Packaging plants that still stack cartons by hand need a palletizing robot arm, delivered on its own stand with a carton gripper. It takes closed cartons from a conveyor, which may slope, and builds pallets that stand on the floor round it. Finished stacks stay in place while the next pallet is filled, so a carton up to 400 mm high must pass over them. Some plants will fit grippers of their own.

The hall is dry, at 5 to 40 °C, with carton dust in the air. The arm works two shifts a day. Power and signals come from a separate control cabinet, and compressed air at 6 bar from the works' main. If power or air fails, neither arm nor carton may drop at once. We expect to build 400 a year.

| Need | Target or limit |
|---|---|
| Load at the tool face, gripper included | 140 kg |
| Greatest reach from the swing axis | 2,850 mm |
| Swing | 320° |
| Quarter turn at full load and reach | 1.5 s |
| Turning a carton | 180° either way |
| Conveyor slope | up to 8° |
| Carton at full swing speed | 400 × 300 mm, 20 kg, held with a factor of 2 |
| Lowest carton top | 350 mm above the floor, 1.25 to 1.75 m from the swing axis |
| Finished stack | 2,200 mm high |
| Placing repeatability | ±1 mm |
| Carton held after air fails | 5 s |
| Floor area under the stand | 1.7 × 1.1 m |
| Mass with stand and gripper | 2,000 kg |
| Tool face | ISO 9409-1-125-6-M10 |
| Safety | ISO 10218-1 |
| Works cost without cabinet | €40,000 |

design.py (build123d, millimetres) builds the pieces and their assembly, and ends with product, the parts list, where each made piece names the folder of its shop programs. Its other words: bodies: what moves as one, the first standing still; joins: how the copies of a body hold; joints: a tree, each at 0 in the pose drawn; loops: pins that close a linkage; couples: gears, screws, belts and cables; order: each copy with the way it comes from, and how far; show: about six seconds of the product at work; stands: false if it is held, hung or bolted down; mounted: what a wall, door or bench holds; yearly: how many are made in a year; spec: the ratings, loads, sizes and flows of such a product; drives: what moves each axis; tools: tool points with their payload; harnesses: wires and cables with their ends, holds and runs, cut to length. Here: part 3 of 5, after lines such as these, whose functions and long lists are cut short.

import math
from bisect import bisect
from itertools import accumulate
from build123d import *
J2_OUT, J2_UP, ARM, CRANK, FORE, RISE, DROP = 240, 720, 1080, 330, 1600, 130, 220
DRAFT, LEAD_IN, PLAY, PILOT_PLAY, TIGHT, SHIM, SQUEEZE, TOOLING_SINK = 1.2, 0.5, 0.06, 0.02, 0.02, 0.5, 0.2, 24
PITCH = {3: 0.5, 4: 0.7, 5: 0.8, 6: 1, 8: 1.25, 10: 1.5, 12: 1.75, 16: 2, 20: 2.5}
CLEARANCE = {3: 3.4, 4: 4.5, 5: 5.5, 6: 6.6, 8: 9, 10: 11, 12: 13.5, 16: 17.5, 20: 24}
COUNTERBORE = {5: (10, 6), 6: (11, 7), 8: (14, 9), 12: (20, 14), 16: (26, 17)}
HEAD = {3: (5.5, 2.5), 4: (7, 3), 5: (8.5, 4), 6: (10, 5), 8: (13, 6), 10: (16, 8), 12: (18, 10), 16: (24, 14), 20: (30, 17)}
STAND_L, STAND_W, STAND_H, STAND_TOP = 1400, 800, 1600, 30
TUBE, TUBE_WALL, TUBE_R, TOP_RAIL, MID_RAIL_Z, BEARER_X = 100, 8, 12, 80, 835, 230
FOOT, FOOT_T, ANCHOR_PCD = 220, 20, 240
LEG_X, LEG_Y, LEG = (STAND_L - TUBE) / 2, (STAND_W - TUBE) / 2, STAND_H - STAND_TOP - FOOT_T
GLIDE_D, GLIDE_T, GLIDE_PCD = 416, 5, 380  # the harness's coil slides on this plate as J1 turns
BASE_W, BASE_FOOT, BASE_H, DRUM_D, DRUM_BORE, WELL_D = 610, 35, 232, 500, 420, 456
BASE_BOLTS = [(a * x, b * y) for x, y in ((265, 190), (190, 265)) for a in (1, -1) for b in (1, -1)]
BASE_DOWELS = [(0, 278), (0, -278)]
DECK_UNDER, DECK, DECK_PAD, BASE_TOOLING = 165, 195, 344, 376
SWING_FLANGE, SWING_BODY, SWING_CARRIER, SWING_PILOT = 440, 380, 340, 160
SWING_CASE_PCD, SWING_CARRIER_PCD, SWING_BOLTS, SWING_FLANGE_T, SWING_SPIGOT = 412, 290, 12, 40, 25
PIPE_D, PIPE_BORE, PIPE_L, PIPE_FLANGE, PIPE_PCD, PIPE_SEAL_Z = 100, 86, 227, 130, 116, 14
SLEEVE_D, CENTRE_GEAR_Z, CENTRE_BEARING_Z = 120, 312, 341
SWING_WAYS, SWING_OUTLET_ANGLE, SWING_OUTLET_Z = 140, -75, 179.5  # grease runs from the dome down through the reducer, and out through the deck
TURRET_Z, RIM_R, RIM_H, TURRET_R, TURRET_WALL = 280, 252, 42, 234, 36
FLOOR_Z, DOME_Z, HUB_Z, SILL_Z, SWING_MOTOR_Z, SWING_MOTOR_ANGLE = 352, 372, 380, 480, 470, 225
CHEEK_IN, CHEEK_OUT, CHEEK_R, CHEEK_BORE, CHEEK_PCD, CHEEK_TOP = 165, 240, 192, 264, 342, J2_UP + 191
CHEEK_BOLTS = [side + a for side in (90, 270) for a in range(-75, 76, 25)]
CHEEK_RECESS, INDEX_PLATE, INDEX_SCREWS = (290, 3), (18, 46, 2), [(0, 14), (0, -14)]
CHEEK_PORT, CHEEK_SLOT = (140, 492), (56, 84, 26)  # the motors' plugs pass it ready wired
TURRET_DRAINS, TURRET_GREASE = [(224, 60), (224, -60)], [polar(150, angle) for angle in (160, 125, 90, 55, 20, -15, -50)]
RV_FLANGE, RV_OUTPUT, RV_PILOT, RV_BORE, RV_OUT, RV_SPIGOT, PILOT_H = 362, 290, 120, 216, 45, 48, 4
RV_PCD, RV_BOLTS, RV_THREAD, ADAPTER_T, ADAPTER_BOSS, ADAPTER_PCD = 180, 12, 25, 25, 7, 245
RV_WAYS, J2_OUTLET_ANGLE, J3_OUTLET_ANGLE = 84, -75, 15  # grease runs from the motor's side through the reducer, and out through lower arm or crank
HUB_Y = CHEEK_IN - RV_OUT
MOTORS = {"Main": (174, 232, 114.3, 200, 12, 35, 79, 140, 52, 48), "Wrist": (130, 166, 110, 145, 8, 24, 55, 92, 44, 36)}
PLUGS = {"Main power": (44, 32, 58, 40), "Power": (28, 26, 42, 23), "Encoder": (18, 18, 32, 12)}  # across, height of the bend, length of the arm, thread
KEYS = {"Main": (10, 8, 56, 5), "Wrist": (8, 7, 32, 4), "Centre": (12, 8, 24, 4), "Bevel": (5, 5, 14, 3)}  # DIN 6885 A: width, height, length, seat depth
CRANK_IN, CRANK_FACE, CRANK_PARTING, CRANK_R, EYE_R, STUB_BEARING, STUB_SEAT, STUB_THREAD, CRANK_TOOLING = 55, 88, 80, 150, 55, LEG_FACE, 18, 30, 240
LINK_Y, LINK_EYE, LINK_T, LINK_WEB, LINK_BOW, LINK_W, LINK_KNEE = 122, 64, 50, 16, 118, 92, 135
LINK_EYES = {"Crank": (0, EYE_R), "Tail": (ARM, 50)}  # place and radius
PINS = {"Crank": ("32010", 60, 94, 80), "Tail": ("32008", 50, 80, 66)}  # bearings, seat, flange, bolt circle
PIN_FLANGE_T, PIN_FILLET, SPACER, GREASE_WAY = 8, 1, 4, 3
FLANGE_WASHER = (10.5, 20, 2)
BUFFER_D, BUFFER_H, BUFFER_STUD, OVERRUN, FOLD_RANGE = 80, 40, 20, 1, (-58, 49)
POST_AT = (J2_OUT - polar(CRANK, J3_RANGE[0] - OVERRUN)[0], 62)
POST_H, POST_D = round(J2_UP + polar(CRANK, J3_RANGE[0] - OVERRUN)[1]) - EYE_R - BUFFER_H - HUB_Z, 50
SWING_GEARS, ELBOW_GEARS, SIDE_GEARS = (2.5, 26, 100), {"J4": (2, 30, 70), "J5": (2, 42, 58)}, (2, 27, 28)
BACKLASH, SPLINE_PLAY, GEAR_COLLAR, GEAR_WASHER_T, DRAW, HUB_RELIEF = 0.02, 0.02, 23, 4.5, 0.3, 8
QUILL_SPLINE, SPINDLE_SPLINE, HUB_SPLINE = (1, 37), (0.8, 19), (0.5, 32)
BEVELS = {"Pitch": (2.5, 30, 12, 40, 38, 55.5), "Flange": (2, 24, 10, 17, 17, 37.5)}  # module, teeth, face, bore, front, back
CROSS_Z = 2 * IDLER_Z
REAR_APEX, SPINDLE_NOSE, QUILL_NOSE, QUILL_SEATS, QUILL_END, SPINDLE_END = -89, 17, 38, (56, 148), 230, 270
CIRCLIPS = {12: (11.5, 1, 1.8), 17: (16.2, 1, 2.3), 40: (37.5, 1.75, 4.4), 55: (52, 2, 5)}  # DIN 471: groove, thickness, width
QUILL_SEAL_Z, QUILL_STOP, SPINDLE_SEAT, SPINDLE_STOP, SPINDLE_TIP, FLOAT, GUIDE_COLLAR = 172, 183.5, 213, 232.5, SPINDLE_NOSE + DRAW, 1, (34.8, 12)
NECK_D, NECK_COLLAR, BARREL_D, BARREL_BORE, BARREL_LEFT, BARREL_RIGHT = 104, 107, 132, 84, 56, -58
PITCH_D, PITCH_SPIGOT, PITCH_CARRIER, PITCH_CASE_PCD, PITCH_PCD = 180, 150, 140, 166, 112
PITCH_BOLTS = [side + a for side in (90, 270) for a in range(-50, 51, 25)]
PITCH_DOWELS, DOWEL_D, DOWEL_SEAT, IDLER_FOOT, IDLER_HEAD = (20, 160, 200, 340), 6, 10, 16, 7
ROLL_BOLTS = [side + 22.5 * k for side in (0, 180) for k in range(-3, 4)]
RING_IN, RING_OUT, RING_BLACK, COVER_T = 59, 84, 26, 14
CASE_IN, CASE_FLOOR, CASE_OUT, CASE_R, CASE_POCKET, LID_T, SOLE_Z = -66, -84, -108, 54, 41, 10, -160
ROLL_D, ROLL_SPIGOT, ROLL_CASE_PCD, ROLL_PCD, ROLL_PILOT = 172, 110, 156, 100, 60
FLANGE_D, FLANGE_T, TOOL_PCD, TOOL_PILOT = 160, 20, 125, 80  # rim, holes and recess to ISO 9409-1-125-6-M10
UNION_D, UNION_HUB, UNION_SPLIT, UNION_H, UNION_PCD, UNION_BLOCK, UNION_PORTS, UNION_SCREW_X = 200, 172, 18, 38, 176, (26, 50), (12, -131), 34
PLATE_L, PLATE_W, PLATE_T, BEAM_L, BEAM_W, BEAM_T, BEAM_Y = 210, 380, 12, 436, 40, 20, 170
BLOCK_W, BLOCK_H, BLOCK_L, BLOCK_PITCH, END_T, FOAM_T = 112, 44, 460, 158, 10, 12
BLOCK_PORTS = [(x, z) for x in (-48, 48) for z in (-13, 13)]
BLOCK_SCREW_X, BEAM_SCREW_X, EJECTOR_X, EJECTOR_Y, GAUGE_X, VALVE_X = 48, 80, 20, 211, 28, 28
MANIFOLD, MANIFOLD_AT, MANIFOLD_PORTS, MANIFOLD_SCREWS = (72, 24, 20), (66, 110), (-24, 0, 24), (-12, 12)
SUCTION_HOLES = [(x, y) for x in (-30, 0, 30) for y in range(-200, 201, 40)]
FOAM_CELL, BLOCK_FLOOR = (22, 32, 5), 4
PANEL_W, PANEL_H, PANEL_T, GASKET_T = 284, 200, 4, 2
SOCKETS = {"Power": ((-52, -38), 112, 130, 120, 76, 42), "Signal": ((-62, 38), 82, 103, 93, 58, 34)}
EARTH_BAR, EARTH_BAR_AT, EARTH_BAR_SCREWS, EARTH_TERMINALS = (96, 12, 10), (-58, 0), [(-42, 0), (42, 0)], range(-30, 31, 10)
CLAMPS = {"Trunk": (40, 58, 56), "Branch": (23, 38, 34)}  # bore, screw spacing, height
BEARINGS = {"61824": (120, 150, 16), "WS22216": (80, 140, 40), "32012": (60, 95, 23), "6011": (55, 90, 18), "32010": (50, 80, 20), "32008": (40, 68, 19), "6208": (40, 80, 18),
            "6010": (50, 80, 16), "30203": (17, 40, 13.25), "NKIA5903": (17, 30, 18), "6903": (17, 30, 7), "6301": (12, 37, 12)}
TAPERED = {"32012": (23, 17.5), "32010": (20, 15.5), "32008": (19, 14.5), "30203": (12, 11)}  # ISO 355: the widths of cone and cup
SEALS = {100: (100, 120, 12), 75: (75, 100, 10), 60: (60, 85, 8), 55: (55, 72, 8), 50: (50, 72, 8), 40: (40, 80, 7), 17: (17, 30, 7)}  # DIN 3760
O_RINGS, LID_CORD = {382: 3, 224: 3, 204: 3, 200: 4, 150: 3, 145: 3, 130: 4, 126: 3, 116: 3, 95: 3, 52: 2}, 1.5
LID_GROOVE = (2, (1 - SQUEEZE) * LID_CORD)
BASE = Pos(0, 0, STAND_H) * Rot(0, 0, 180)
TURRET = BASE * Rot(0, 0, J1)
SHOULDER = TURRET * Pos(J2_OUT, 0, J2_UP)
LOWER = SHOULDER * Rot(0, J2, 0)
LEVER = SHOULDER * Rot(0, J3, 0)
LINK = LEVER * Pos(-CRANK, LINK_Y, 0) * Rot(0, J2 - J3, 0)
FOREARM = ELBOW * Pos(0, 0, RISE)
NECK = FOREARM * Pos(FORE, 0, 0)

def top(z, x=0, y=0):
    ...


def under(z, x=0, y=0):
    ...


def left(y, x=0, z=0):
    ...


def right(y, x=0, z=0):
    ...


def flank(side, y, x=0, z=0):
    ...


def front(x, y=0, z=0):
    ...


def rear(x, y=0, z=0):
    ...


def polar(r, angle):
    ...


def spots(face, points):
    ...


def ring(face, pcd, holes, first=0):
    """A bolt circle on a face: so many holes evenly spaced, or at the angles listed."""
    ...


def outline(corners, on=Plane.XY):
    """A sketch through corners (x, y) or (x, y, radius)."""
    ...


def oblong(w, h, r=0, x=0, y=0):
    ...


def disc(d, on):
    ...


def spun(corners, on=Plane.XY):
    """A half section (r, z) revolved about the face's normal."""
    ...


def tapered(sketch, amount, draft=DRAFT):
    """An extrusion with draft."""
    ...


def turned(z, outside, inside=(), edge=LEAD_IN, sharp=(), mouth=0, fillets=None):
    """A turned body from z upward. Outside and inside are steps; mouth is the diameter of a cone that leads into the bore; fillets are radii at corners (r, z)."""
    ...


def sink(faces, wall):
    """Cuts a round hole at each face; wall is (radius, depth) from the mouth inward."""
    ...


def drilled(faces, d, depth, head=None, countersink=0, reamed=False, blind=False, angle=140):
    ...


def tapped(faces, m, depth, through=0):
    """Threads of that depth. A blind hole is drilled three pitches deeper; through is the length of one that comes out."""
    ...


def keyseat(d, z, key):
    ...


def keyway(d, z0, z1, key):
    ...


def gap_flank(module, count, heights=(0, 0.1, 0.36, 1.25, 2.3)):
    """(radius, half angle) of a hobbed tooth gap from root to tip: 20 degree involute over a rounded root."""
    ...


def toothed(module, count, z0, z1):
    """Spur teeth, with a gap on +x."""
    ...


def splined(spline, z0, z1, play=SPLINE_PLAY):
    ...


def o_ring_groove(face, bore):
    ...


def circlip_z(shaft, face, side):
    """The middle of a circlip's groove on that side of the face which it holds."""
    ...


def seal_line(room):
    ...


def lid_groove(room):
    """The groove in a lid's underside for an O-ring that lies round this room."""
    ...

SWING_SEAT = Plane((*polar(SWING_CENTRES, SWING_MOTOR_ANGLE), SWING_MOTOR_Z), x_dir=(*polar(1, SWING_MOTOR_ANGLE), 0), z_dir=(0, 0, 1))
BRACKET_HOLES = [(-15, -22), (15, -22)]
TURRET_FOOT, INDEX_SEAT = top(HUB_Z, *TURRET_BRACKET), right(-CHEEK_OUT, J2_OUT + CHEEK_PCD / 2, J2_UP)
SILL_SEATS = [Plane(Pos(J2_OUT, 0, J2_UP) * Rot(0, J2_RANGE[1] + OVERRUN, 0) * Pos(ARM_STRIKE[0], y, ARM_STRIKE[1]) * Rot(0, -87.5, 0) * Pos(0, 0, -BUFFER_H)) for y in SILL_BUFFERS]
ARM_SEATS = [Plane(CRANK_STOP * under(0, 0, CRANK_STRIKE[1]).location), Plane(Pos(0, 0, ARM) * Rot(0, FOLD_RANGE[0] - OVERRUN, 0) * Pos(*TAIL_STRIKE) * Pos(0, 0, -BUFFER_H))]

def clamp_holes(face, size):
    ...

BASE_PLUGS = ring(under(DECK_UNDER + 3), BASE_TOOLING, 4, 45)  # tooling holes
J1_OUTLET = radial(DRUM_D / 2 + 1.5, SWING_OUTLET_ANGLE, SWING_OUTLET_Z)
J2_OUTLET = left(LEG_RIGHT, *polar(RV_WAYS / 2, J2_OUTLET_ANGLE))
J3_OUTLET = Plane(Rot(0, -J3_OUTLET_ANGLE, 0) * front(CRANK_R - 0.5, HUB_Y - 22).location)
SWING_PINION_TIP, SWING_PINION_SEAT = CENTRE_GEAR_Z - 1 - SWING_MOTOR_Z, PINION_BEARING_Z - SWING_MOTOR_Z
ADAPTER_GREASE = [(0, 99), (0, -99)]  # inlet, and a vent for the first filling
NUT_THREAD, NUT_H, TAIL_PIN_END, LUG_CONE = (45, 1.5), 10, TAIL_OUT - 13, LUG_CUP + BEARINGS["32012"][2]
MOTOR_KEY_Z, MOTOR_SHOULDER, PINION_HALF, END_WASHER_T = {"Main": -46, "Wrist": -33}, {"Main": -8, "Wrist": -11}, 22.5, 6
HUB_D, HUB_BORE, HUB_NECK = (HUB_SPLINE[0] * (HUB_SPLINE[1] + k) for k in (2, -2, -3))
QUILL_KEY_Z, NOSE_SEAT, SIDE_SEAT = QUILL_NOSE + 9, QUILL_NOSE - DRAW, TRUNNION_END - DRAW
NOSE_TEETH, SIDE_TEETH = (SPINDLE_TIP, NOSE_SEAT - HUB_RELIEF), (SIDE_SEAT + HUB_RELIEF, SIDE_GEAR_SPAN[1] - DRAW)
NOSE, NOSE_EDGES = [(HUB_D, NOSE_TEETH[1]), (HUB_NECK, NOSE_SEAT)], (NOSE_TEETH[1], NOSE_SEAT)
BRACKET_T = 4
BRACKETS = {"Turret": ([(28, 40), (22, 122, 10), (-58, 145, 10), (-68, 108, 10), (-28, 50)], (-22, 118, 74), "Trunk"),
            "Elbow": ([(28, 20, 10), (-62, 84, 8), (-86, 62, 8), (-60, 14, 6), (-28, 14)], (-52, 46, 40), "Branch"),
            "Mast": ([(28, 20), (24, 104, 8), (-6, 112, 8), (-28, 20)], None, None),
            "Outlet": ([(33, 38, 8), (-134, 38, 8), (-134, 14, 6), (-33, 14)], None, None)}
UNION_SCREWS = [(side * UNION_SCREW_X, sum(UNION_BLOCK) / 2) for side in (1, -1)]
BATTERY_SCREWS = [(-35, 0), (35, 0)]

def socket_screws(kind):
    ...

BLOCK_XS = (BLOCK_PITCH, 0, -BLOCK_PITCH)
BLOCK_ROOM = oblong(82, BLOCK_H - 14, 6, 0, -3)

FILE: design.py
def make_gripper_beam():
    with BuildPart() as beam:
        extrude(outline(oblong(BEAM_L, BEAM_W)), -BEAM_T)
        tapped([top(0, side * BEAM_SCREW_X) for side in (1, -1)], 10, BEAM_T, through=BEAM_T)
        drilled([top(0, x + side * BLOCK_SCREW_X) for x in BLOCK_XS for side in (1, -1)], CLEARANCE[6], BEAM_T, head=(11, 10))
    return beam.part


def make_suction_block():
    with BuildPart() as block:
        extrude(outline(oblong(BLOCK_W, BLOCK_H, 4), right(0)), BLOCK_L / 2, both=True)
        extrude(outline(BLOCK_ROOM, right(0)), BLOCK_L / 2, both=True, mode=Mode.SUBTRACT)
        tapped(spots(under(-BLOCK_H / 2), SUCTION_HOLES), 5, BLOCK_FLOOR, through=BLOCK_FLOOR)
        tapped([top(BLOCK_H / 2, a * BLOCK_SCREW_X, b * BEAM_Y) for a in (1, -1) for b in (1, -1)], 6, 12)
        tapped([top(BLOCK_H / 2, EJECTOR_X, EJECTOR_Y)], 16, 10, through=10)
        tapped([top(BLOCK_H / 2, -GAUGE_X, EJECTOR_Y)], 8, 10, through=10)
        for side in (1, -1):
            tapped([flank(side, BLOCK_L / 2, x, z) for x, z in BLOCK_PORTS], 5, 14)
    return block.part


def make_end_cap():
    with BuildPart() as cap:
        extrude(outline(oblong(BLOCK_W, BLOCK_H, 4)), END_T)
        chamfer(cap.edges().group_by(Axis.Z)[-1], 1)
        drilled(spots(top(END_T), BLOCK_PORTS), CLEARANCE[5], END_T, head=COUNTERBORE[5])
        lid_groove(BLOCK_ROOM)
    return cap.part


FOAM_L = BLOCK_L + 2 * END_T


def make_foam_pad():
    with BuildPart() as pad:
        extrude(outline(oblong(BLOCK_W, FOAM_L, 4)), FOAM_T)
        extrude([outline(oblong(*FOAM_CELL, *place)) for place in SUCTION_HOLES], FOAM_T, mode=Mode.SUBTRACT)
    return pad.part


# ======== Bought units and standard parts ========
def threads(faces, m, depth, pitch=None):
    return [dict(male=False, d=m, pitch=pitch or PITCH[m], to=tuple(f.origin - f.z_dir * depth), **{"from": tuple(f.origin)}) for f in faces]


def stud(m, length, pitch=None):
    return [{"male": True, "d": m, "pitch": pitch or PITCH[m], "from": (0, 0, 0), "to": (0, 0, -length)}]


def plain_holes(faces, d, depth):
    sink(faces, [(d / 2, -1), (d / 2, depth)])


def hexagon(across, z):
    return outline([polar(across / math.sqrt(3), a) for a in range(0, 360, 60)], top(z))


MOTOR_FLANGE_T = {"Main": 17, "Wrist": 14}


def motor_outline(size):
    side, _, _, pcd, bolt = MOTORS[size][:5]
    half, flat = side / 2 - 2, (pcd / 2 - HEAD[bolt][0] / 2 - 2) * math.sqrt(2) - side / 2 + 2
    return [(x * c - y * s, x * s + y * c, 6) for c, s in ((1, 0), (0, 1), (-1, 0), (0, -1)) for x, y in ((half, flat), (flat, half))]


def make_motor_stator(size):
    side, over, pilot, pcd, bolt, shaft, _, length = MOTORS[size][:8]
    with BuildPart() as stator:
        extrude(outline(oblong(side, side)) & disc(over, top(0)), MOTOR_FLANGE_T[size])
        extrude(outline(motor_outline(size)), length)
        extrude(disc(pilot - PILOT_PLAY, top(0)), -5)
        plain_holes([top(length)], side * 0.55, length - 24)
        plain_holes([top(length)], shaft + 5.1, length + 6)
        plain_holes(ring(top(MOTOR_FLANGE_T[size]), pcd, 4, 45), CLEARANCE[bolt], 20)
        o_ring_groove(top(0), 116)
    return stator.part


def make_motor_rotor(size):
    side, _, _, _, _, shaft, reach, length, brake, _ = MOTORS[size]
    with BuildPart() as rotor:
        turned(-reach, [(shaft - PILOT_PLAY / 2, MOTOR_SHOULDER[size]), (shaft + 5, 25), (side * 0.55 - 2, length - 1), (shaft - 5, length + brake + 12)])
        keyseat(shaft, MOTOR_KEY_Z[size], size)
        plain_holes([under(-reach)], 8, 20)
    return rotor.part


def motor_plugs(size):
    return "Main power" if size == "Main" else "Power", "Encoder"


def motor_sockets(size):
    """The mouths of the power socket, on the brake housing, and of the encoder's."""
    side, (length, brake) = MOTORS[size][0], MOTORS[size][7:9]
    return right(-side / 2 - 8, 0, length + brake / 2 - 4), right(-side / 2 + 2, 0, length + brake + 14)


def make_motor_brake(size):
    (shaft, _, length, brake), thread = MOTORS[size][5:9], PLUGS[motor_plugs(size)[0]][3]
    with BuildPart() as housing:
        extrude(outline(motor_outline(size), top(length)), brake)
        chamfer(housing.edges().group_by(Axis.Z)[-1], 3)
        extrude(outline(oblong(thread + 12, thread + 4, 4), motor_sockets(size)[0]), -14)
        plain_holes(motor_sockets(size)[:1], thread, 10)
        plain_holes([top(length + brake)], shaft - 4.9, brake + 1)
    return housing.part


def make_motor_encoder(size):
    side, (shaft, _, length, brake, cap) = MOTORS[size][0], MOTORS[size][5:]
    foot, roof = top(length + brake), top(length + brake + round(0.6 * cap))
    with BuildPart() as encoder:
        add(tapered(outline([(*polar(side / 2 - 2, angle + 22.5), 14) for angle in range(0, 360, 45)], foot), round(0.6 * cap), 4))
        fillet(encoder.edges().group_by(Axis.Z)[-1], 4)
        add(spun([(0, 0), (side * 0.23, 0), (side * 0.2, cap, 5), (0, cap)], foot))
        plain_holes([under(length + brake)], shaft, 14)
        plain_holes(ring(roof, side - 44, 4, 45), 12, 6)
        extrude([disc(HEAD[4][0], face) for face in ring(roof.offset(-6), side - 44, 4, 45)], 4)
        extrude(outline(oblong(28, 26, 4), motor_sockets(size)[1]), -40)
        plain_holes(motor_sockets(size)[1:], PLUGS["Encoder"][3], 10)
    return encoder.part


SWING_H = TURRET_Z - DECK


def make_swing_case():
    with BuildPart() as case:
        turned(5, [(SWING_BODY, SWING_H - SWING_FLANGE_T), (SWING_FLANGE, SWING_H), (SWING_BODY - PLAY, SWING_H + SWING_SPIGOT)], [(SWING_CARRIER + 0.1, SWING_H + SWING_SPIGOT)], edge=1)
        plain_holes(ring(top(SWING_H), SWING_CASE_PCD, SWING_BOLTS), CLEARANCE[16], SWING_FLANGE_T)
        o_ring_groove(top(SWING_H), 382)
    return case.part

def make_swing_carrier():
    with BuildPart() as carrier:
        turned(-PILOT_H, [(SWING_PILOT - PLAY, 0), (SWING_CARRIER, 105)], [(PIPE_D + 0.4, 39), (SLEEVE_D + 0.1, 105)], edge=1)
        plain_holes(ring(under(0), SWING_CARRIER_PCD, SWING_BOLTS), 16, 30)
        plain_holes(ring(under(-PILOT_H), SWING_WAYS, 3, SWING_OUTLET_ANGLE), 14, 110)
        o_ring_groove(under(0), 200)
    return carrier.part


CENTRE_KEY_Z = CENTRE_GEAR_Z - DECK + 13


def make_swing_input():
    seat, end = CENTRE_GEAR_Z - DECK, CENTRE_BEARING_Z + BEARINGS["61824"][2] - DECK
    with BuildPart() as sleeve:
        turned(40, [(SLEEVE_D, 106), (SLEEVE_D + 16, seat), (SLEEVE_D + TIGHT, end)], [(PIPE_D + 3, end)])
        keyseat(SLEEVE_D, CENTRE_KEY_Z, "Centre")
    return sleeve.part


def make_shoulder_case():
    with BuildPart() as case:
        turned(7 - RV_OUT, [(RV_FLANGE, 0), (CHEEK_BORE - PLAY, RV_SPIGOT)], [(RV_BORE, RV_SPIGOT)], edge=1)
        plain_holes(ring(top(0), CHEEK_PCD, CHEEK_BOLTS), 12, 30)
        plain_holes(ring(top(RV_SPIGOT), ADAPTER_PCD, 6), 6, 16)
        o_ring_groove(top(RV_SPIGOT), 224)
    return case.part


RV_BOLT_SEAT, INPUT_TIP = 23, -34


def make_shoulder_carrier():
    end = RV_BOLT_SEAT + COUNTERBORE[16][1]
    with BuildPart() as carrier:
        turned(-RV_OUT - PILOT_H, [(RV_PILOT - PLAY, -RV_OUT), (RV_OUTPUT, 6 - RV_OUT), (RV_BORE - 0.1, end)], [(36.5, -12), (SEALS[55][0] + 1, end)], edge=1)
        drilled(ring(top(end), RV_PCD, RV_BOLTS), CLEARANCE[16], end + RV_OUT, head=COUNTERBORE[16])
        plain_holes(ring(top(end), RV_WAYS, 3, J2_OUTLET_ANGLE), 16, end + RV_OUT + PILOT_H + 1)
        for bore in (130, 204):
            o_ring_groove(under(-RV_OUT), bore)
    return carrier.part


def make_shoulder_input():
    shaft, reach = MOTORS["Main"][5:7]
    face = RV_SPIGOT + ADAPTER_T
    with BuildPart() as pinion:
        turned(INPUT_TIP, [(36, -11), (SEALS[55][0], face - 8)], [(CLEARANCE[8], face - reach - 1), (shaft, face - 8)])
        toothed(1.5, 22, INPUT_TIP, -16)
        keyway(shaft, face - reach, face - 8, "Main")
    return pinion.part


PITCH_H = RING_OUT + RING_BLACK - BARREL_LEFT


def make_pitch_case():
    with BuildPart() as case:
        turned(4, [(PITCH_SPIGOT - PLAY, PITCH_H - RING_BLACK), (PITCH_D + 2, PITCH_H)], [(PITCH_CARRIER + 0.1, PITCH_H)])
        plain_holes(ring(top(PITCH_H), PITCH_CASE_PCD, 12, 15), CLEARANCE[6], RING_BLACK)
        plain_holes(ring(under(PITCH_H - RING_BLACK), PITCH_CASE_PCD, 4), DOWEL_D, DOWEL_SEAT + 1)
        o_ring_groove(top(PITCH_H), 150)
    return case.part


def make_pitch_carrier():
    with BuildPart() as carrier:
        turned(-PILOT_H, [(BARREL_BORE - PLAY, 0), (PITCH_CARRIER, PITCH_H - 0.5)], [(58, 0), (50.1, PITCH_H - 0.5)])
        drilled(ring(top(PITCH_H), PITCH_PCD, PITCH_BOLTS), CLEARANCE[8], PITCH_H, head=COUNTERBORE[8])
        plain_holes(ring(under(0), PITCH_PCD, PITCH_DOWELS), DOWEL_D, DOWEL_SEAT + 1)
        o_ring_groove(under(0), 126)
    return carrier.part


def make_pitch_input():
    bore = BEVELS["Pitch"][3]
    with BuildPart() as shaft:
        turned(QUILL_NOSE, [(bore + TIGHT, BARREL_LEFT), (50, BARREL_LEFT + PITCH_H - 2)], [(24, BARREL_LEFT + PITCH_H - 2)])
        keyseat(bore, QUILL_KEY_Z, "Bevel")
    return shaft.part


ROLL_H, ROLL_FLANGE_T = DROP + SOLE_Z - FLANGE_T, 20


def make_flange_case():
    with BuildPart() as case:
        turned(-12, [(ROLL_SPIGOT - PLAY, 0), (ROLL_D, ROLL_FLANGE_T), (140, ROLL_H - 3)], [(40.1, -4), (100.1, 4), (124.1, ROLL_H - 3)])
        drilled(ring(top(ROLL_FLANGE_T), ROLL_CASE_PCD, ROLL_BOLTS), CLEARANCE[6], ROLL_FLANGE_T, head=COUNTERBORE[6])
        o_ring_groove(under(0), 116)
    return case.part


def make_flange_carrier():
    with BuildPart() as carrier:
        turned(-3, [(100, 5), (124, ROLL_H), (ROLL_PILOT - PLAY, ROLL_H + PILOT_H)], [(40.1, 31), (0, ROLL_H + PILOT_H)])
        plain_holes(ring(top(ROLL_H), ROLL_PCD, 12, 15), 8, 18)
    return carrier.part


def make_flange_input():
    with BuildPart() as shaft:
        turned(SPINDLE_TIP, NOSE + [(HUB_D - TIGHT, QUILL_NOSE), (40, CROSS_Z - SOLE_Z + 30)], sharp=NOSE_EDGES)
        plain_holes([under(SPINDLE_TIP)], 6, 13)
        toothed(*HUB_SPLINE, *NOSE_TEETH)
    return shaft.part


def make_bevel_gear(kind):
    """A mitre gear with its apex at the origin and a tooth gap on +x."""
    module, count, face, bore, nose, back = BEVELS[kind]
    r, k = module * count / 2, math.sqrt(0.5)
    small, crown = 1 - face * k / r, lambda h: (r + h * k, r - h * k)
    tip, heel = crown(module), crown(-2 * module)
    toe = (heel[0] * small, heel[1] * small)
    hole, boss = (bore if kind == "Pitch" else HUB_BORE) / 2, toe[0] - (3 if nose < toe[1] else 2)
    hub = [(hole, nose), (boss, nose), (boss, toe[1])]
    with BuildPart() as gear:
        add(spun([*hub, toe, (tip[0] * small, tip[1] * small), tip, heel, (bore / 2 + 6, heel[1] + 3), (bore / 2 + 6, back - 2), (bore / 2 + 4, back - 2), (bore / 2 + 4, back), (hole, back)]))
        rows = gap_flank(module, count / k, (0, 0.36, 0.8, 1.25, 1.8, 2.35))
        flank_points = [(*crown(radius - r / k), angle / k) for radius, angle in rows]
        rim = [Vector(*polar(radius, side * angle), z) for side, row in ((-1, flank_points[::-1]), (1, flank_points)) for radius, z, angle in row]
        rim.append(Vector(crown(2 * module)[0], 0, crown(2 * module)[1]))
        gap = Solid.make_loft([Wire.make_polygon([p * (scale_ * 2 * r / (p.X + p.Z)) for p in rim]) for scale_ in (small - 0.02, 1.04)], ruled=True)
        add([Rot(0, 0, 360 * n / count) * gap for n in range(count)], mode=Mode.SUBTRACT, clean=False)
        if kind == "Pitch":
            keyway(bore, nose, back, "Bevel")
        else:
            splined(HUB_SPLINE, nose, back)
    return gear.part


def make_bearing_ring(name, inner):
    bore, outside, width = BEARINGS[name]
    race, rise, mid = bore / 2 + (outside - bore) * (0.3 if name.startswith("N") else 0.2), (outside - bore) * 0.08, width / 2
    track = [(race, 0), (race, mid - 1.5 * rise), (race + 1.5 * rise, mid, rise), (race, mid + 1.5 * rise), (race, width)]
    seat = (bore if inner else outside) / 2
    with BuildPart() as part:
        add(spun([(seat, 0), *((r + (0 if inner else 0.03), *rest) for r, *rest in track), (seat, width)]))
    return part.part


def make_tapered_ring(name, inner):
    """The cup's back lies on z = 0, and the cone's at the bearing's width."""
    (bore, outside, width), (cone, cup) = BEARINGS[name], TAPERED[name]
    track, rib = lambda z, play=0: (bore / 2 + (outside - bore) * (0.3 + 0.12 * z / cup) + play, z), (bore + outside) / 4
    with BuildPart() as part:
        if inner:
            add(spun([(bore / 2, width - cone), track(width - cone), track(cup), (rib, cup), (rib, width), (bore / 2, width, 1.2)]))
        else:
            add(spun([(outside / 2, 0), (outside / 2, cup), track(cup, 0.03), track(0, 0.03)]))
    return part.part


def make_lip_seal(size):
    bore, outside, width = SEALS[size]
    a, b = bore / 2, outside / 2 + TIGHT
    with BuildPart() as seal:
        add(spun([(a, 1.5), (a + 2, 1), (a + 2.5, width - 2), (b - 2, width - 2), (b - 2, 0), (b, 0), (b, width), (a + 1, width), (a, 2.5)]))
    return seal.part


def make_o_ring(bore):
    with BuildPart() as seal:
        Torus((bore + O_RINGS[bore]) / 2, O_RINGS[bore] / 2)
    return seal.part


def make_lid_seal(room):
    path = outline(seal_line(room)).outer_wire()
    with BuildPart() as seal:
        sweep(disc(LID_CORD, Plane(path @ 0, x_dir=(0, 0, 1), z_dir=path % 0)), path)
    return seal.part


def make_sealing_cap(d):
    with BuildPart() as cap:
        turned(0, [(d, 8)], [(d - 8, 5), (0, 8)])
    return cap.part


def make_circlip(shaft):
    groove, thickness, width = CIRCLIPS[shaft]
    with BuildPart() as clip:
        turned(-thickness / 2, [(groove + 2 * width, thickness / 2)], [(groove, thickness / 2)], edge=0)
        extrude(outline(oblong(shaft, shaft / 8, 0, -shaft / 2)), thickness, both=True, mode=Mode.SUBTRACT)
    return clip.part


def make_key(name):
    width, height, length, _ = KEYS[name]
    with BuildPart() as key:
        extrude(outline(oblong(width, length, width / 2), front(0)), height)
    return key.part


def make_screw(m, length):
    head, socket = HEAD[m]
    with BuildPart() as screw:
        turned(-length, [(m, 0), (head, m)], edge=0.3, sharp=(0,))
        extrude(hexagon(socket, m), -0.55 * m, mode=Mode.SUBTRACT)
    return screw.part


def make_sunk_screw(m, length):
    with BuildPart() as screw:
        add(spun([(0, -length), (m / 2, -length), (m / 2, -0.62 * m), (1.12 * m, 0), (0, 0)]))
        extrude(hexagon(0.625 * m, 0), -0.44 * m, mode=Mode.SUBTRACT)
    return screw.part


def make_hexagon_bolt(m, length):
    with BuildPart() as bolt:
        turned(-length, [(m, 1)])
        extrude(hexagon(1.5 * m, 0), 0.625 * m)
    return bolt.part


def make_washer(bore, outside, thickness):
    with BuildPart() as washer:
        turned(0, [(outside, thickness)], [(bore, thickness)], edge=0)
    return washer.part


def make_earth_stud():
    with BuildPart() as part:
        turned(-16, [(6, 18)])
        extrude(hexagon(13, 0), 5)
    return part.part


def make_dowel(d, length):
    with BuildPart() as dowel:
        turned(0, [(d, length)])
    return dowel.part


def make_diamond_pin():
    """Relieved toward the round dowel, so that the pitch of the two holes is free."""
    with BuildPart() as pin:
        turned(0, [(12 + 1.5 * TIGHT, 20), (12 - TIGHT / 2, 40)])
        extrude([outline([(side * x, side * y) for x, y in ((-7, 1), (0, 4), (7, 1), (7, 7), (-7, 7))], top(20)) for side in (1, -1)], 20, mode=Mode.SUBTRACT)
    return pin.part


def screw_plug(m):
    with BuildPart() as plug:
        turned(-m, [(m, 0)])
        extrude(hexagon(m / 2, 0), -m / 2, mode=Mode.SUBTRACT)
    return plug.part


def make_grease_plug():
    return screw_plug(8)


def make_level_plug():
    return screw_plug(16)


def make_grease_nipple():
    with BuildPart() as nipple:
        add(spun([(0, -6), (4, -6), (4, 1), (2.4, 5), (2.2, 8), (3.6, 9.5, 1.5), (2, 12), (0, 12)]))
        extrude(hexagon(10, 0), 4)
    return nipple.part


def make_lock_nut():
    with BuildPart() as nut:
        turned(0, [(56, 2), (65, NUT_H)], [(NUT_THREAD[0], NUT_H)])
        with PolarLocations(32.5, 4):
            Box(5, 6, 3 * NUT_H, mode=Mode.SUBTRACT)
    return nut.part


def make_buffer():
    with BuildPart() as buffer:
        turned(-BUFFER_STUD, [(12, 0), (BUFFER_D, BUFFER_H)], edge=1)
    return buffer.part


def make_cable_clamp(size):
    bore, spacing, height = CLAMPS[size]
    with BuildPart() as clamp:
        extrude(outline(oblong(24, spacing + 14, 3)), height)
        extrude(disc(bore, front(0, 0, height / 2)), 20, both=True, mode=Mode.SUBTRACT)
        drilled(clamp_holes(top(height), size), CLEARANCE[6], height, head=(11, 6))
    return clamp.part


CLIP_BORE, CLIP_REACH = 18, 22


def make_hose_clip():
    with BuildPart() as clip:
        extrude(outline(oblong(14, CLIP_REACH + 8, 0, 0, 4 - CLIP_REACH / 2)), 2)
        extrude(disc(CLIP_BORE + 4, front(0, -CLIP_REACH, CLIP_BORE / 2 + 2.5)), 7, both=True)
        extrude(disc(CLIP_BORE, front(0, -CLIP_REACH, CLIP_BORE / 2 + 2.5)), 7, both=True, mode=Mode.SUBTRACT)
        plain_holes([top(2)], CLEARANCE[6], 3)
    return clip.part


def make_grommet(hole, wall, lip=3):
    with BuildPart() as grommet:
        turned(-wall, [(hole, 0), (hole + 14, lip)], [(hole - 6, lip)], edge=1)
    return grommet.part


def make_slot_grommet():
    width, height, r = CHEEK_SLOT
    slot = lambda by: outline(oblong(width + 2 * by, height + 2 * by, r + by))
    with BuildPart() as grommet:
        extrude(slot(0) - slot(-3), -TURRET_WALL)
        extrude(slot(6) - slot(-3), 3)
    return grommet.part


SOCKET_H = 28


def make_panel_socket(kind):
    _, cut, pitch, body, *_ = SOCKETS[kind]
    with BuildPart() as socket:
        extrude(outline(oblong(pitch + 10, 43, 4)), 4)
        extrude(outline(oblong(body, 43, 6)), SOCKET_H)
        extrude(outline(oblong(cut - 2, 33, 3)), -12)
        plain_holes(spots(top(4), socket_screws(kind)), CLEARANCE[4], 5)
        extrude(outline(oblong(body - 13, 30, 3), top(SOCKET_H)), -12, mode=Mode.SUBTRACT)
    return socket.part


def hood_exit(kind):
    body, height, gland = SOCKETS[kind][3:]
    return -body / 2 - 25.5, 0, height - gland / 2 - 9


def make_hood(kind):
    body, height, gland = SOCKETS[kind][3:]
    with BuildPart() as hood:
        extrude(outline(oblong(body, 43, 6)), height)
        fillet(hood.edges().group_by(Axis.Z)[-1], 5)
        extrude(outline(oblong(body - 13, 30, 3)), -12)
        extrude(disc(gland, rear(*hood_exit(kind))), -30)
    return hood.part


def make_earth_bar():
    length, width, height = EARTH_BAR
    with BuildPart() as bar:
        extrude(outline(oblong(length, width, 1)), height)
        drilled(spots(top(height), EARTH_BAR_SCREWS), CLEARANCE[4], height, head=(8, height - 4))
    return bar.part


def make_tool_socket():
    with BuildPart() as socket:
        turned(-16, [(16, 0), (14, 14)])
        extrude(hexagon(19, 0), 4)
    return socket.part


def make_angled_plug(kind):
    d, height, arm, thread = PLUGS[kind]
    with BuildPart() as plug:
        turned(-8, [(thread, 0), (d + 2, 8), (d, height + d / 2 + 1)], edge=1, sharp=(0,))
        extrude(disc(d - 4, front(0, 0, height)), arm)
    return plug.part


def make_battery_box():
    with BuildPart() as box:
        extrude(outline(oblong(84, 120, 6, 0, -10)), 44)
        fillet(box.edges().group_by(Axis.Z)[-1], 4)
        extrude(disc(12, top(0, 0, -56)), -8)
        drilled(spots(top(44), BATTERY_SCREWS), CLEARANCE[4], 44, head=(9, 40))
    return box.part


def make_air_bulkhead():
    with BuildPart() as union:
        turned(-22, [(20, 20)], [(7, 20)])
        extrude(hexagon(26, 0), 7)
    return union.part


def make_nut(m, across, height):
    with BuildPart() as nut:
        extrude(hexagon(across, 0), height)
        Hole(m / 2)
    return nut.part


def make_insert_nut():
    """ISO 7040 M6, with its nylon ring in the collar."""
    with BuildPart() as nut:
        extrude(hexagon(10, 0), 5.2)
        add(spun([(0, 5.2), (4.7, 5.2), (4, 7), (0, 7)]))
        Hole(3)
    return nut.part


def make_standoff():
    with BuildPart() as post:
        extrude(hexagon(5.5, 0), 10)
        extrude(disc(3, top(0)), -PANEL_T)
        plain_holes([top(10)], 3, 7)
    return post.part


def make_manifold():
    length, width, height = MANIFOLD
    with BuildPart() as block:
        extrude(outline(oblong(length, width, 3)), height)
        drilled([top(height, x) for x in MANIFOLD_SCREWS], CLEARANCE[5], height, head=COUNTERBORE[5])
    return block.part


UNION_FEET, UNION_EARS = ring(under(0), UNION_PCD, 4, 45), spots(right(CASE_OUT - LID_T), UNION_SCREWS)


def make_union_rotor():
    with BuildPart() as rotor:
        turned(0, [(UNION_D, UNION_SPLIT - 0.5), (UNION_HUB, UNION_H)], [(FLANGE_D + 0.2, UNION_H)], edge=1)
        plain_holes(UNION_FEET, 6, 15)
    return rotor.part


def make_union_stator():
    low, high = UNION_BLOCK
    half = [(UNION_SCREW_X + 8, -88), (UNION_SCREW_X + 8, CASE_OUT - LID_T), (24, CASE_OUT - LID_T), (24, UNION_PORTS[1] - 10, 4)]
    with BuildPart() as stator:
        turned(UNION_SPLIT, [(UNION_D, UNION_H)], [(UNION_HUB + 0.1, UNION_H)], edge=1)
        extrude(outline(half + [(-x, *rest) for x, *rest in half[::-1]], top(low)), high - low)
        plain_holes(UNION_EARS, 6, 12)
    return stator.part


def make_cell_valve():
    with BuildPart() as valve:
        turned(-10, [(5, 0)], edge=0.3, sharp=(0,))
        extrude(hexagon(8, 0), 3)
        plain_holes([top(3)], 2, 14)
    return valve.part


def make_ejector():
    with BuildPart() as ejector:
        turned(-10, [(16, 0), (22, 44), (14, 58)])
        extrude(outline(oblong(VALVE_X + 8, 16, 4, VALVE_X / 2 + 4), top(8)), 26)
        extrude(disc(9, top(34, VALVE_X)), 8)
        plain_holes([top(58)], 5, 68)
    return ejector.part


def make_gauge():
    with BuildPart() as gauge:
        turned(-8, [(8, 0), (12, 40)])
        extrude(disc(40, left(-8, 0, 58)), 22)
    return gauge.part


# ======== Copies, in the order of assembly ========
PLACES, BODIES, JOINS, NAMED = {}, {"base": []}, [], {}


def at(frame, x=0, y=0, z=0):
    return [round(v, 4) for v in (frame * Pos(x, y, z)).position]


def way(frame, x=0, y=0, z=1):
    return [round(v, 6) for v in ((frame * Pos(x, y, z)).position - frame.position).normalized()]


def on(frame, face, lift=0, turn=0):
    return frame * face.location * Pos(0, 0, lift) * Rot(0, 0, turn)


def copy(piece, body, place, **joins):
    """A new copy on a body; joins are given as press="Other-1" or weld=[...]."""
    PLACES.setdefault(piece, []).append(place)
    name = f"{piece}-{len(PLACES[piece])}"
    BODIES.setdefault(body, []).append(name)
    NAMED[name] = place
    JOINS.extend([name, other, how] for how, others in joins.items() for other in ([others] if isinstance(others, str) else others))
    return name


def put(names, travel=60, toward=(0, 0, 1), then=None):
    """A step: the copies come from this way in the first one's own frame; then is a second move, for what is brought in from the side."""
    names = [names] if isinstance(names, str) else names
    out = way(NAMED[names[0]], *toward)
    return [{"put": names, **({"path": [[v * travel for v in out], then]} if then else {"from": out, "travel": travel})}]


def moves(frame, *legs):
    return [[b - a for a, b in zip(at(frame), at(frame, *leg))] for leg in legs]


def group(name, steps, frame, travel, toward=(0, 0, 1), path=()):
    move = {"path": moves(frame, *path)} if path else {"from": way(frame, *toward), "travel": travel}
    return [{"group": name, "steps": [{"put": steps[0]["put"]}] + steps[1:] if "put" in steps[0] else steps}, {"put": ["@" + name], **move}]


DOWN = (0, 0, -1)


def screws(m, length, body, frame, faces, sunk=0, kind="Screw", then=None, reach=4):
    return put([copy(f"{kind} M{m}x{length}", body, on(frame, face, -sunk)) for face in faces], length + (40 if kind == "Bolt" else reach + sunk * bool(then)), then=then)


def by_sides(frame, faces, reach):
    """The faces to the left and to the right, each with the way out on its side."""
    return [([f for f in faces if f.origin.Y * side > 0], *moves(frame, (0, side * reach, 0))) for side in (1, -1)]


def bearing(name, place, inner_body, outer_body, shaft=(), housing=(), toward=(0, 0, 1), travel=40):
    return put([copy(f"Bearing {name} inner", inner_body, place, press=shaft), copy(f"Bearing {name} outer", outer_body, place, press=housing)], travel, toward)


def key(name, body, shaft, d, z, then=None):
    return put(copy(f"{name} key", body, NAMED[shaft] * Pos(d / 2 - KEYS[name][3], 0, z), press=shaft), 4 if then else 12, (1, 0, 0), then)


def o_ring(bore, body, frame, face):
    return put(copy(f"O-ring {bore}", body, on(frame, face, (SQUEEZE - 0.5) * O_RINGS[bore])), 100)


def shaft_ring(bore, body, shaft, z, travel, toward):
    return put(copy(f"O-ring {bore}", body, NAMED[shaft] * Pos(0, 0, z)), travel, toward)


def lid_seal(name, body, lid):
    return put(copy(name, body, lid * Pos(0, 0, LID_GROOVE[1] - LID_CORD / 2)), 20)


def circlip(d, body, shaft, face, side):
    return put(copy(f"Circlip {d}", body, NAMED[shaft] * Pos(0, 0, circlip_z(d, face, side)), snap=shaft), 110 if side > 0 else 8, (0, 0, side))


def dowels(body, frame, faces, into, size="6x20", seat=DOWEL_SEAT):
    return put([copy(f"Dowel {size}", body, on(frame, face, -seat), press=into) for face in faces], 40)


def clamped_gear(gear, body, frame, face, screw_body=None):
    """A gear on its spline, drawn against the bearing behind it by a washer and a screw at this face. A mitre gear has a shim that sets its mesh."""
    screw_body, toward = screw_body or body, tuple(face.z_dir)
    steps = put(copy("Shim 17", body, frame * Pos(0, 0, QUILL_NOSE - SHIM)), 30, DOWN) if "bevel" in gear else []
    steps += put(copy(gear, body, frame), 30, toward) + put(copy("Gear washer", screw_body, on(frame, face)), 20)
    return steps + screws(6, 16, screw_body, frame, [face], -GEAR_WASHER_T, "Sunk screw")


def keyed_gear(gear, body, shaft, then=None):
    """A gear of J4, pressed on over its key: 100 MPa in starting, were the fit to carry nothing."""
    steps = put(copy("Shim 40", body, NAMED[shaft] * Pos(0, 0, QUILL_SEATS[0] - SHIM)), 30, DOWN) if "bevel" in gear else []
    return steps + key("Bevel", body, shaft, BEVELS["Pitch"][3], QUILL_KEY_Z, then) + put(copy(gear, body, NAMED[shaft], press=shaft), 50, DOWN)


def lock_nuts(body, frame, faces, then=None):
    return put([copy("Lock nut M6", body, on(frame, face, BRACKET_T)) for face in faces], 14, then=then)


def mesh(phase, count, other, direction):
    """The turn of a spur gear that meshes with one turned by phase, and lies in that direction from it."""
    return direction + 180 + 180 / other - (phase - direction) * count / other


def motor(size, axis, body, seat, turn=0):
    """A servo motor with its key and O-ring."""
    parts = [copy(f"{size} motor {part}", body, seat) for part in ("stator", "brake", "encoder")]
    rotor = copy(f"{size} motor rotor", f"{axis} rotor", seat * Rot(0, 0, turn))
    DRIVEN[axis] = (size, body, seat, *parts, rotor)
    return put(parts + [rotor]) + o_ring(116, body, seat, under(0)) + key(size, f"{axis} rotor", rotor, MOTORS[size][5], MOTOR_KEY_Z[size])


def motor_screws(size, body, seat):
    pcd, bolt = MOTORS[size][3:5]
    return screws(bolt, 35 if size == "Main" else 25, body, seat, ring(top(MOTOR_FLANGE_T[size]), pcd, 4, 45))


def greasers(body, frame, faces):
    return put(copy("Grease nipple", body, on(frame, faces[0])), 12) + put([copy("Grease plug", body, on(frame, face)) for face in faces[1:]], 12)


def outlet_plug(body, frame, face):
    return put(copy("Level plug", body, on(frame, face)), 20)


def flange_screws(length, faces):
    """The screws of a flange of the forearm, each on a hardened washer."""
    steps = []
    for half, aside in by_sides(FOREARM, faces, 500):
        steps += put([copy("Washer M10", "forearm", on(FOREARM, face)) for face in half], 4, then=aside) + screws(10, length, "forearm", FOREARM, half, -FLANGE_WASHER[2], then=aside, reach=6)
    return steps


def clamp(size, body, place, length, then=None):
    return put(copy(f"{size} clamp", body, place), 20) + screws(6, length, body, place, clamp_holes(top(CLAMPS[size][2]), size), 6, then=then)


def hose_clip(body, place):
    return put(copy("Hose clip", body, place), 20) + screws(6, 10, body, place, [top(2)])


def clamp_bracket(name, body, place, length, side):
    _, (x, z, angle), size = BRACKETS[name]
    steps = put(copy(f"{name} bracket", body, place)) + screws(6, 14, body, place, spots(top(BRACKET_T), BRACKET_HOLES))
    seat, up = on(place, left(0, x, z) if side > 0 else right(-BRACKET_T, x, z), 0, -side * angle), (0, 0, 500)
    return steps + clamp(size, body, seat, length, up) + lock_nuts(body, seat, clamp_holes(under(0), size), up)


DRIVEN = {}


def pedestal():
    floor, under_top = BASE * Pos(0, 0, -STAND_H), STAND_H - STAND_TOP
    corners = [(a * LEG_X, b * LEG_Y) for a, b in ((1, 1), (-1, 1), (-1, -1), (1, -1))]
    plate = copy("Top plate", "base", floor * Pos(0, 0, under_top))
    legs = [copy("Leg", "base", floor * Pos(x, y, FOOT_T), weld=plate) for x, y in corners]  # MAG welds throughout
    steps = put(plate) + put(legs, 60, DOWN)
    along = lambda y, z: on(floor, front(TUBE / 2 - LEG_X, y, z))
    across = lambda x, z: on(floor, left(TUBE / 2 - LEG_Y, x, z))
    rail_z, sides, ends = under_top - TOP_RAIL / 2, ((LEG_Y, legs[:2]), (-LEG_Y, legs[2:])), ((LEG_X, legs[::3]), (-LEG_X, legs[1:3]))
    rails = [copy("Top rail", "base", along(y, rail_z), weld=[*pair, plate]) for y, pair in sides]
    steps += put(rails, LEG + 20, (0, -1, 0))
    steps += put([copy("Top bearer", "base", across(x, rail_z), weld=[*pair, plate]) for x, pair in (*ends, (BEARER_X, rails), (-BEARER_X, rails))], LEG + 20, (0, 1, 0))
    steps += put([copy("Long brace", "base", along(y, MID_RAIL_Z), weld=pair) for y, pair in sides], 900, (0, -1, 0))
    steps += put([copy("Short brace", "base", across(x, MID_RAIL_Z), weld=pair) for x, pair in ends], 900, (0, 1, 0))
    steps += put([copy("Foot plate", "base", floor * Pos(x, y), weld=leg) for (x, y), leg in zip(corners, legs)], 60, DOWN)
    steps += put([copy(pin, "base", BASE * Pos(x, y, -20), press=plate) for pin, (x, y) in zip(("Dowel 12x40", "Diamond pin"), BASE_DOWELS)])
    steps += put(copy("Glide plate", "base", BASE)) + screws(5, 16, "base", BASE, ring(top(GLIDE_T), GLIDE_PCD, 4, 45), kind="Sunk screw")
    return [{"put": [plate]}] + steps[1:]


SWING = BASE * Pos(0, 0, DECK)
SWING_MOTOR = on(TURRET, SWING_SEAT, 0, -180)


def swing():
    """J1: built on the turret, which lies bottom up; then the whole is set on the pedestal."""
    case = TURRET * Pos(0, 0, DECK)
    turret = copy("Turret", "turret", TURRET)
    unit = put([copy("Swing reducer case", "turret", case), copy("Swing reducer carrier", "base", SWING), sleeve := copy("Swing reducer input", "J1 gear", case)])
    unit += key("Centre", "J1 gear", sleeve, SLEEVE_D, CENTRE_KEY_Z)
    unit += put(copy("Centre gear", "J1 gear", TURRET * Pos(0, 0, CENTRE_GEAR_Z), press=sleeve))
    unit += bearing("61824", TURRET * Pos(0, 0, CENTRE_BEARING_Z), "J1 gear", "turret", sleeve, turret)
    unit += o_ring(382, "turret", case, top(SWING_H)) + o_ring(200, "base", SWING, under(0))
    steps = put(turret) + group("swing reducer", unit, TURRET, 120, DOWN)
    steps += screws(16, 65, "turret", TURRET, ring(under(TURRET_Z - SWING_FLANGE_T), SWING_CASE_PCD, SWING_BOLTS))
    steps += put(copy("Base", "base", BASE), 120, DOWN) + screws(16, 55, "base", BASE, ring(under(DECK_UNDER), SWING_CARRIER_PCD, SWING_BOLTS))
    pipe = copy("Cable pipe", "base", BASE * Pos(0, 0, DECK_UNDER))
    steps += group("cable pipe", put(pipe) + shaft_ring(95, "base", pipe, PIPE_SEAL_Z, PIPE_L, (0, 0, 1)), BASE, 420, DOWN)
    steps += screws(6, 20, "base", BASE, ring(under(DECK_UNDER - 10), PIPE_PCD, 4, 45))
    steps += put([copy("Grease plug", "base", on(BASE, face)) for face in BASE_PLUGS], 12) + put(copy("Pipe grommet", "base", on(BASE, under(DECK_UNDER - 10)), press=pipe), 30)
    order = group("swing", steps, BASE, 100)
    for faces, aside in by_sides(BASE, spots(top(BASE_FOOT), BASE_BOLTS), 320):
        order += put([copy("Washer M20", "base", on(BASE, face)) for face in faces], then=aside) + screws(20, 65, "base", BASE, faces, -3, "Bolt", aside)
    order += put(copy("Lip seal 100", "turret", TURRET * Pos(0, 0, HUB_Z - SEALS[100][2]), press=turret))
    order += put(copy("Pipe grommet", "base", BASE * Pos(0, 0, DECK_UNDER + PIPE_L), press=pipe), 30)
    order += clamp_bracket("Turret", "turret", on(TURRET, TURRET_FOOT), 65, 1)
    order += greasers("turret", TURRET, spots(top(DOME_Z), TURRET_GREASE)) + outlet_plug("base", BASE, J1_OUTLET)
    order += put([copy("Buffer", "turret", on(TURRET, face)) for face in SILL_SEATS], 30)
    order += put(copy("Stop post", "turret", TURRET * Pos(*POST_AT, HUB_Z)), 30) + put(copy("Buffer", "turret", TURRET * Pos(*POST_AT, HUB_Z + POST_H)), 30)
    turn = mesh(0, SWING_GEARS[2], SWING_GEARS[1], SWING_MOTOR_ANGLE) - SWING_MOTOR_ANGLE + 180
    shaft = SWING_MOTOR * Rot(0, 0, turn)
    drive = motor("Main", "J1", "turret", SWING_MOTOR, turn)
    unit = put(pinion := copy("Swing pinion", "J1 rotor", shaft)) + bearing("6011", on(TURRET, SWING_SEAT, SWING_PINION_SEAT), "J1 rotor", "turret", pinion, travel=130)
    drive += group("swing pinion", unit + circlip(55, "J1 rotor", pinion, SWING_PINION_SEAT + BEARINGS["6011"][2], 1), shaft, 90, DOWN)
    drive += put(copy("Pinion washer", "J1 rotor", shaft * Pos(0, 0, SWING_PINION_TIP)), 30, DOWN) + screws(8, 90, "J1 rotor", shaft, [under(SWING_PINION_TIP + 6)])
    return order + group("J1 motor", drive, SWING_MOTOR, 200) + motor_screws("Main", "turret", SWING_MOTOR)


CHEEKS = {"J2": on(SHOULDER, right(-CHEEK_IN)), "J3": on(SHOULDER, left(CHEEK_IN), 0, 180)}
CARRIERS = {"J2": on(LOWER, right(-CHEEK_IN)), "J3": on(LEVER, left(CHEEK_IN), 0, 180)}

def shoulder():
    """J2 and J3: the reducers go into the cheeks from within; crank and lower arm are bolted through them from outside."""
    order, links = [], {"J2": "lower arm", "J3": "crank"}
    for axis, cheek in CHEEKS.items():
        unit = put([copy("Shoulder reducer case", "turret", cheek), copy("Shoulder reducer carrier", links[axis], CARRIERS[axis])])
        unit += [step for bore in (130, 204) for step in o_ring(bore, links[axis], CARRIERS[axis], under(-RV_OUT))] + o_ring(224, "turret", cheek, top(RV_SPIGOT))
        order += group(f"{axis} reducer", unit, cheek, 0, path=[(0, 0, -60), (0, 420, 0)])
        order += screws(12, 80, "turret", cheek, ring(top(CHEEK_OUT - CHEEK_IN), CHEEK_PCD, CHEEK_BOLTS), COUNTERBORE[12][1])
    output_bolts = lambda axis: screws(16, 90, links[axis], CARRIERS[axis], ring(top(RV_BOLT_SEAT), RV_PCD, RV_BOLTS))
    order += [{"put": [copy("Crank", "crank", LEVER)], "path": moves(SHOULDER, (0, -8, 0), (0, 0, 420))}] + output_bolts("J3") + outlet_plug("crank", LEVER, J3_OUTLET)
    arm = put(copy("Lower arm", "lower arm", LOWER)) + outlet_plug("lower arm", LOWER, J2_OUTLET)
    arm += [put(copy("Buffer", "lower arm", on(LOWER, face)), 30)[0] for face in ARM_SEATS]
    order += group("lower arm", arm, LOWER, 0, path=[(0, 5, 0), (0, 0, 420)]) + output_bolts("J2")
    unit = put(stub := copy("Crank stub", "crank", on(LEVER, left(0)))) + bearing("WS22216", on(LEVER, left(STUB_BEARING - BEARINGS["WS22216"][2])), "crank", "lower arm", stub, travel=60)
    unit += put(copy("Stub spacer", "crank", on(LEVER, left(STUB_BEARING))), 40)
    order += group("crank stub", unit, LOWER, 0, path=[(0, -68, 0), (-190, 0, 0), (-100, 0, 300)])
    order += screws(16, 50, "crank", LEVER, [left(HUB_Y - PILOT_H - 1)], COUNTERBORE[16][1], reach=130)
    for axis, cheek in CHEEKS.items():
        base, seat, rotor = cheek * Pos(0, 0, RV_SPIGOT), cheek * Pos(0, 0, RV_SPIGOT + ADAPTER_T), f"{axis} rotor"
        order += put(adapter := copy("Motor adapter", "turret", base)) + screws(6, 30, "turret", seat, ring(top(0), ADAPTER_PCD, 6), COUNTERBORE[6][1])
        order += put(copy("Lip seal 55", "turret", base * Pos(0, 0, 5), press=adapter)) + greasers("turret", seat, spots(top(0), ADAPTER_GREASE))
        drive = motor("Main", axis, "turret", seat) + put(copy("Shoulder reducer input", rotor, cheek), 90, DOWN) + screws(8, 45, rotor, cheek, [under(INPUT_TIP)])
        order += group(f"{axis} motor", drive, seat, 150) + motor_screws("Main", "turret", seat)
    index = on(TURRET, INDEX_SEAT)
    return order + put(copy("Index plate", "turret", index), 20) + screws(4, 8, "turret", index, spots(top(INDEX_PLATE[2]), INDEX_SCREWS))


ELBOW_SHAFTS, WRIST_SHAFTS = on(FOREARM, front(REAR_APEX)), on(NECK, rear(0))


def cartridge(frame, outer_gear, inner_gear):
    """A quill with the spindle that runs in it, their gears, and the bearing behind the gears."""
    quill, spindle = copy("Quill", "J4 shaft", frame), copy("Spindle", "J5 shaft", frame)
    steps = put(quill) + put(spindle, 240, DOWN)
    steps += bearing("NKIA5903", frame * Pos(0, 0, QUILL_NOSE), "J5 shaft", "J4 shaft", spindle, quill, DOWN, 50)
    steps += bearing("6903", frame * Pos(0, 0, SPINDLE_SEAT), "J5 shaft", "J4 shaft", spindle, travel=70)
    steps += circlip(17, "J5 shaft", spindle, SPINDLE_SEAT + BEARINGS["6903"][2], 1)
    steps += put(copy("Lip seal 17", "J4 shaft", frame * Pos(0, 0, QUILL_END - SEALS[17][2]), press=quill))
    steps += bearing("6208", frame * Pos(0, 0, QUILL_SEATS[0]), "J4 shaft", "forearm", quill, (), DOWN, 70)
    return steps + keyed_gear(outer_gear, "J4 shaft", quill) + clamped_gear(inner_gear, "J5 shaft", frame, under(SPINDLE_NOSE)), quill


def second_bearing(quill, housing):
    steps = bearing("6208", NAMED[quill] * Pos(0, 0, QUILL_SEATS[1]), "J4 shaft", "forearm", quill, travel=140)
    steps += circlip(40, "J4 shaft", quill, QUILL_SEATS[1] + BEARINGS["6208"][2], 1)
    return steps + put(copy("Lip seal 40", "forearm", NAMED[quill] * Pos(0, 0, QUILL_SEAL_Z), press=housing), 120)


def link_bearings(eye, pin_body, spacer, sealed):
    """The pair of tapered roller bearings in an eye of the rear link, with the spacer between their cones, and a seal on the sides listed."""
    (name, seat, *_), place = PINS[eye], LINK * Pos(0, 0, LINK_EYES[eye][0])
    outer, inner = (bearing(name, on(place, flank(side, SPACER / 2)), pin_body, "rear link", (), "Rear link-1") for side in (1, -1))
    steps = outer + put(copy(spacer, pin_body, on(place, right(SPACER / 2))), 40) + inner
    for side in sealed:
        steps += put(copy(f"Lip seal {seat}", "rear link", on(place, flank(side, LINK_EYE / 2)) * Rot(180, 0, 0), press="Rear link-1"), 20, DOWN)
    return steps
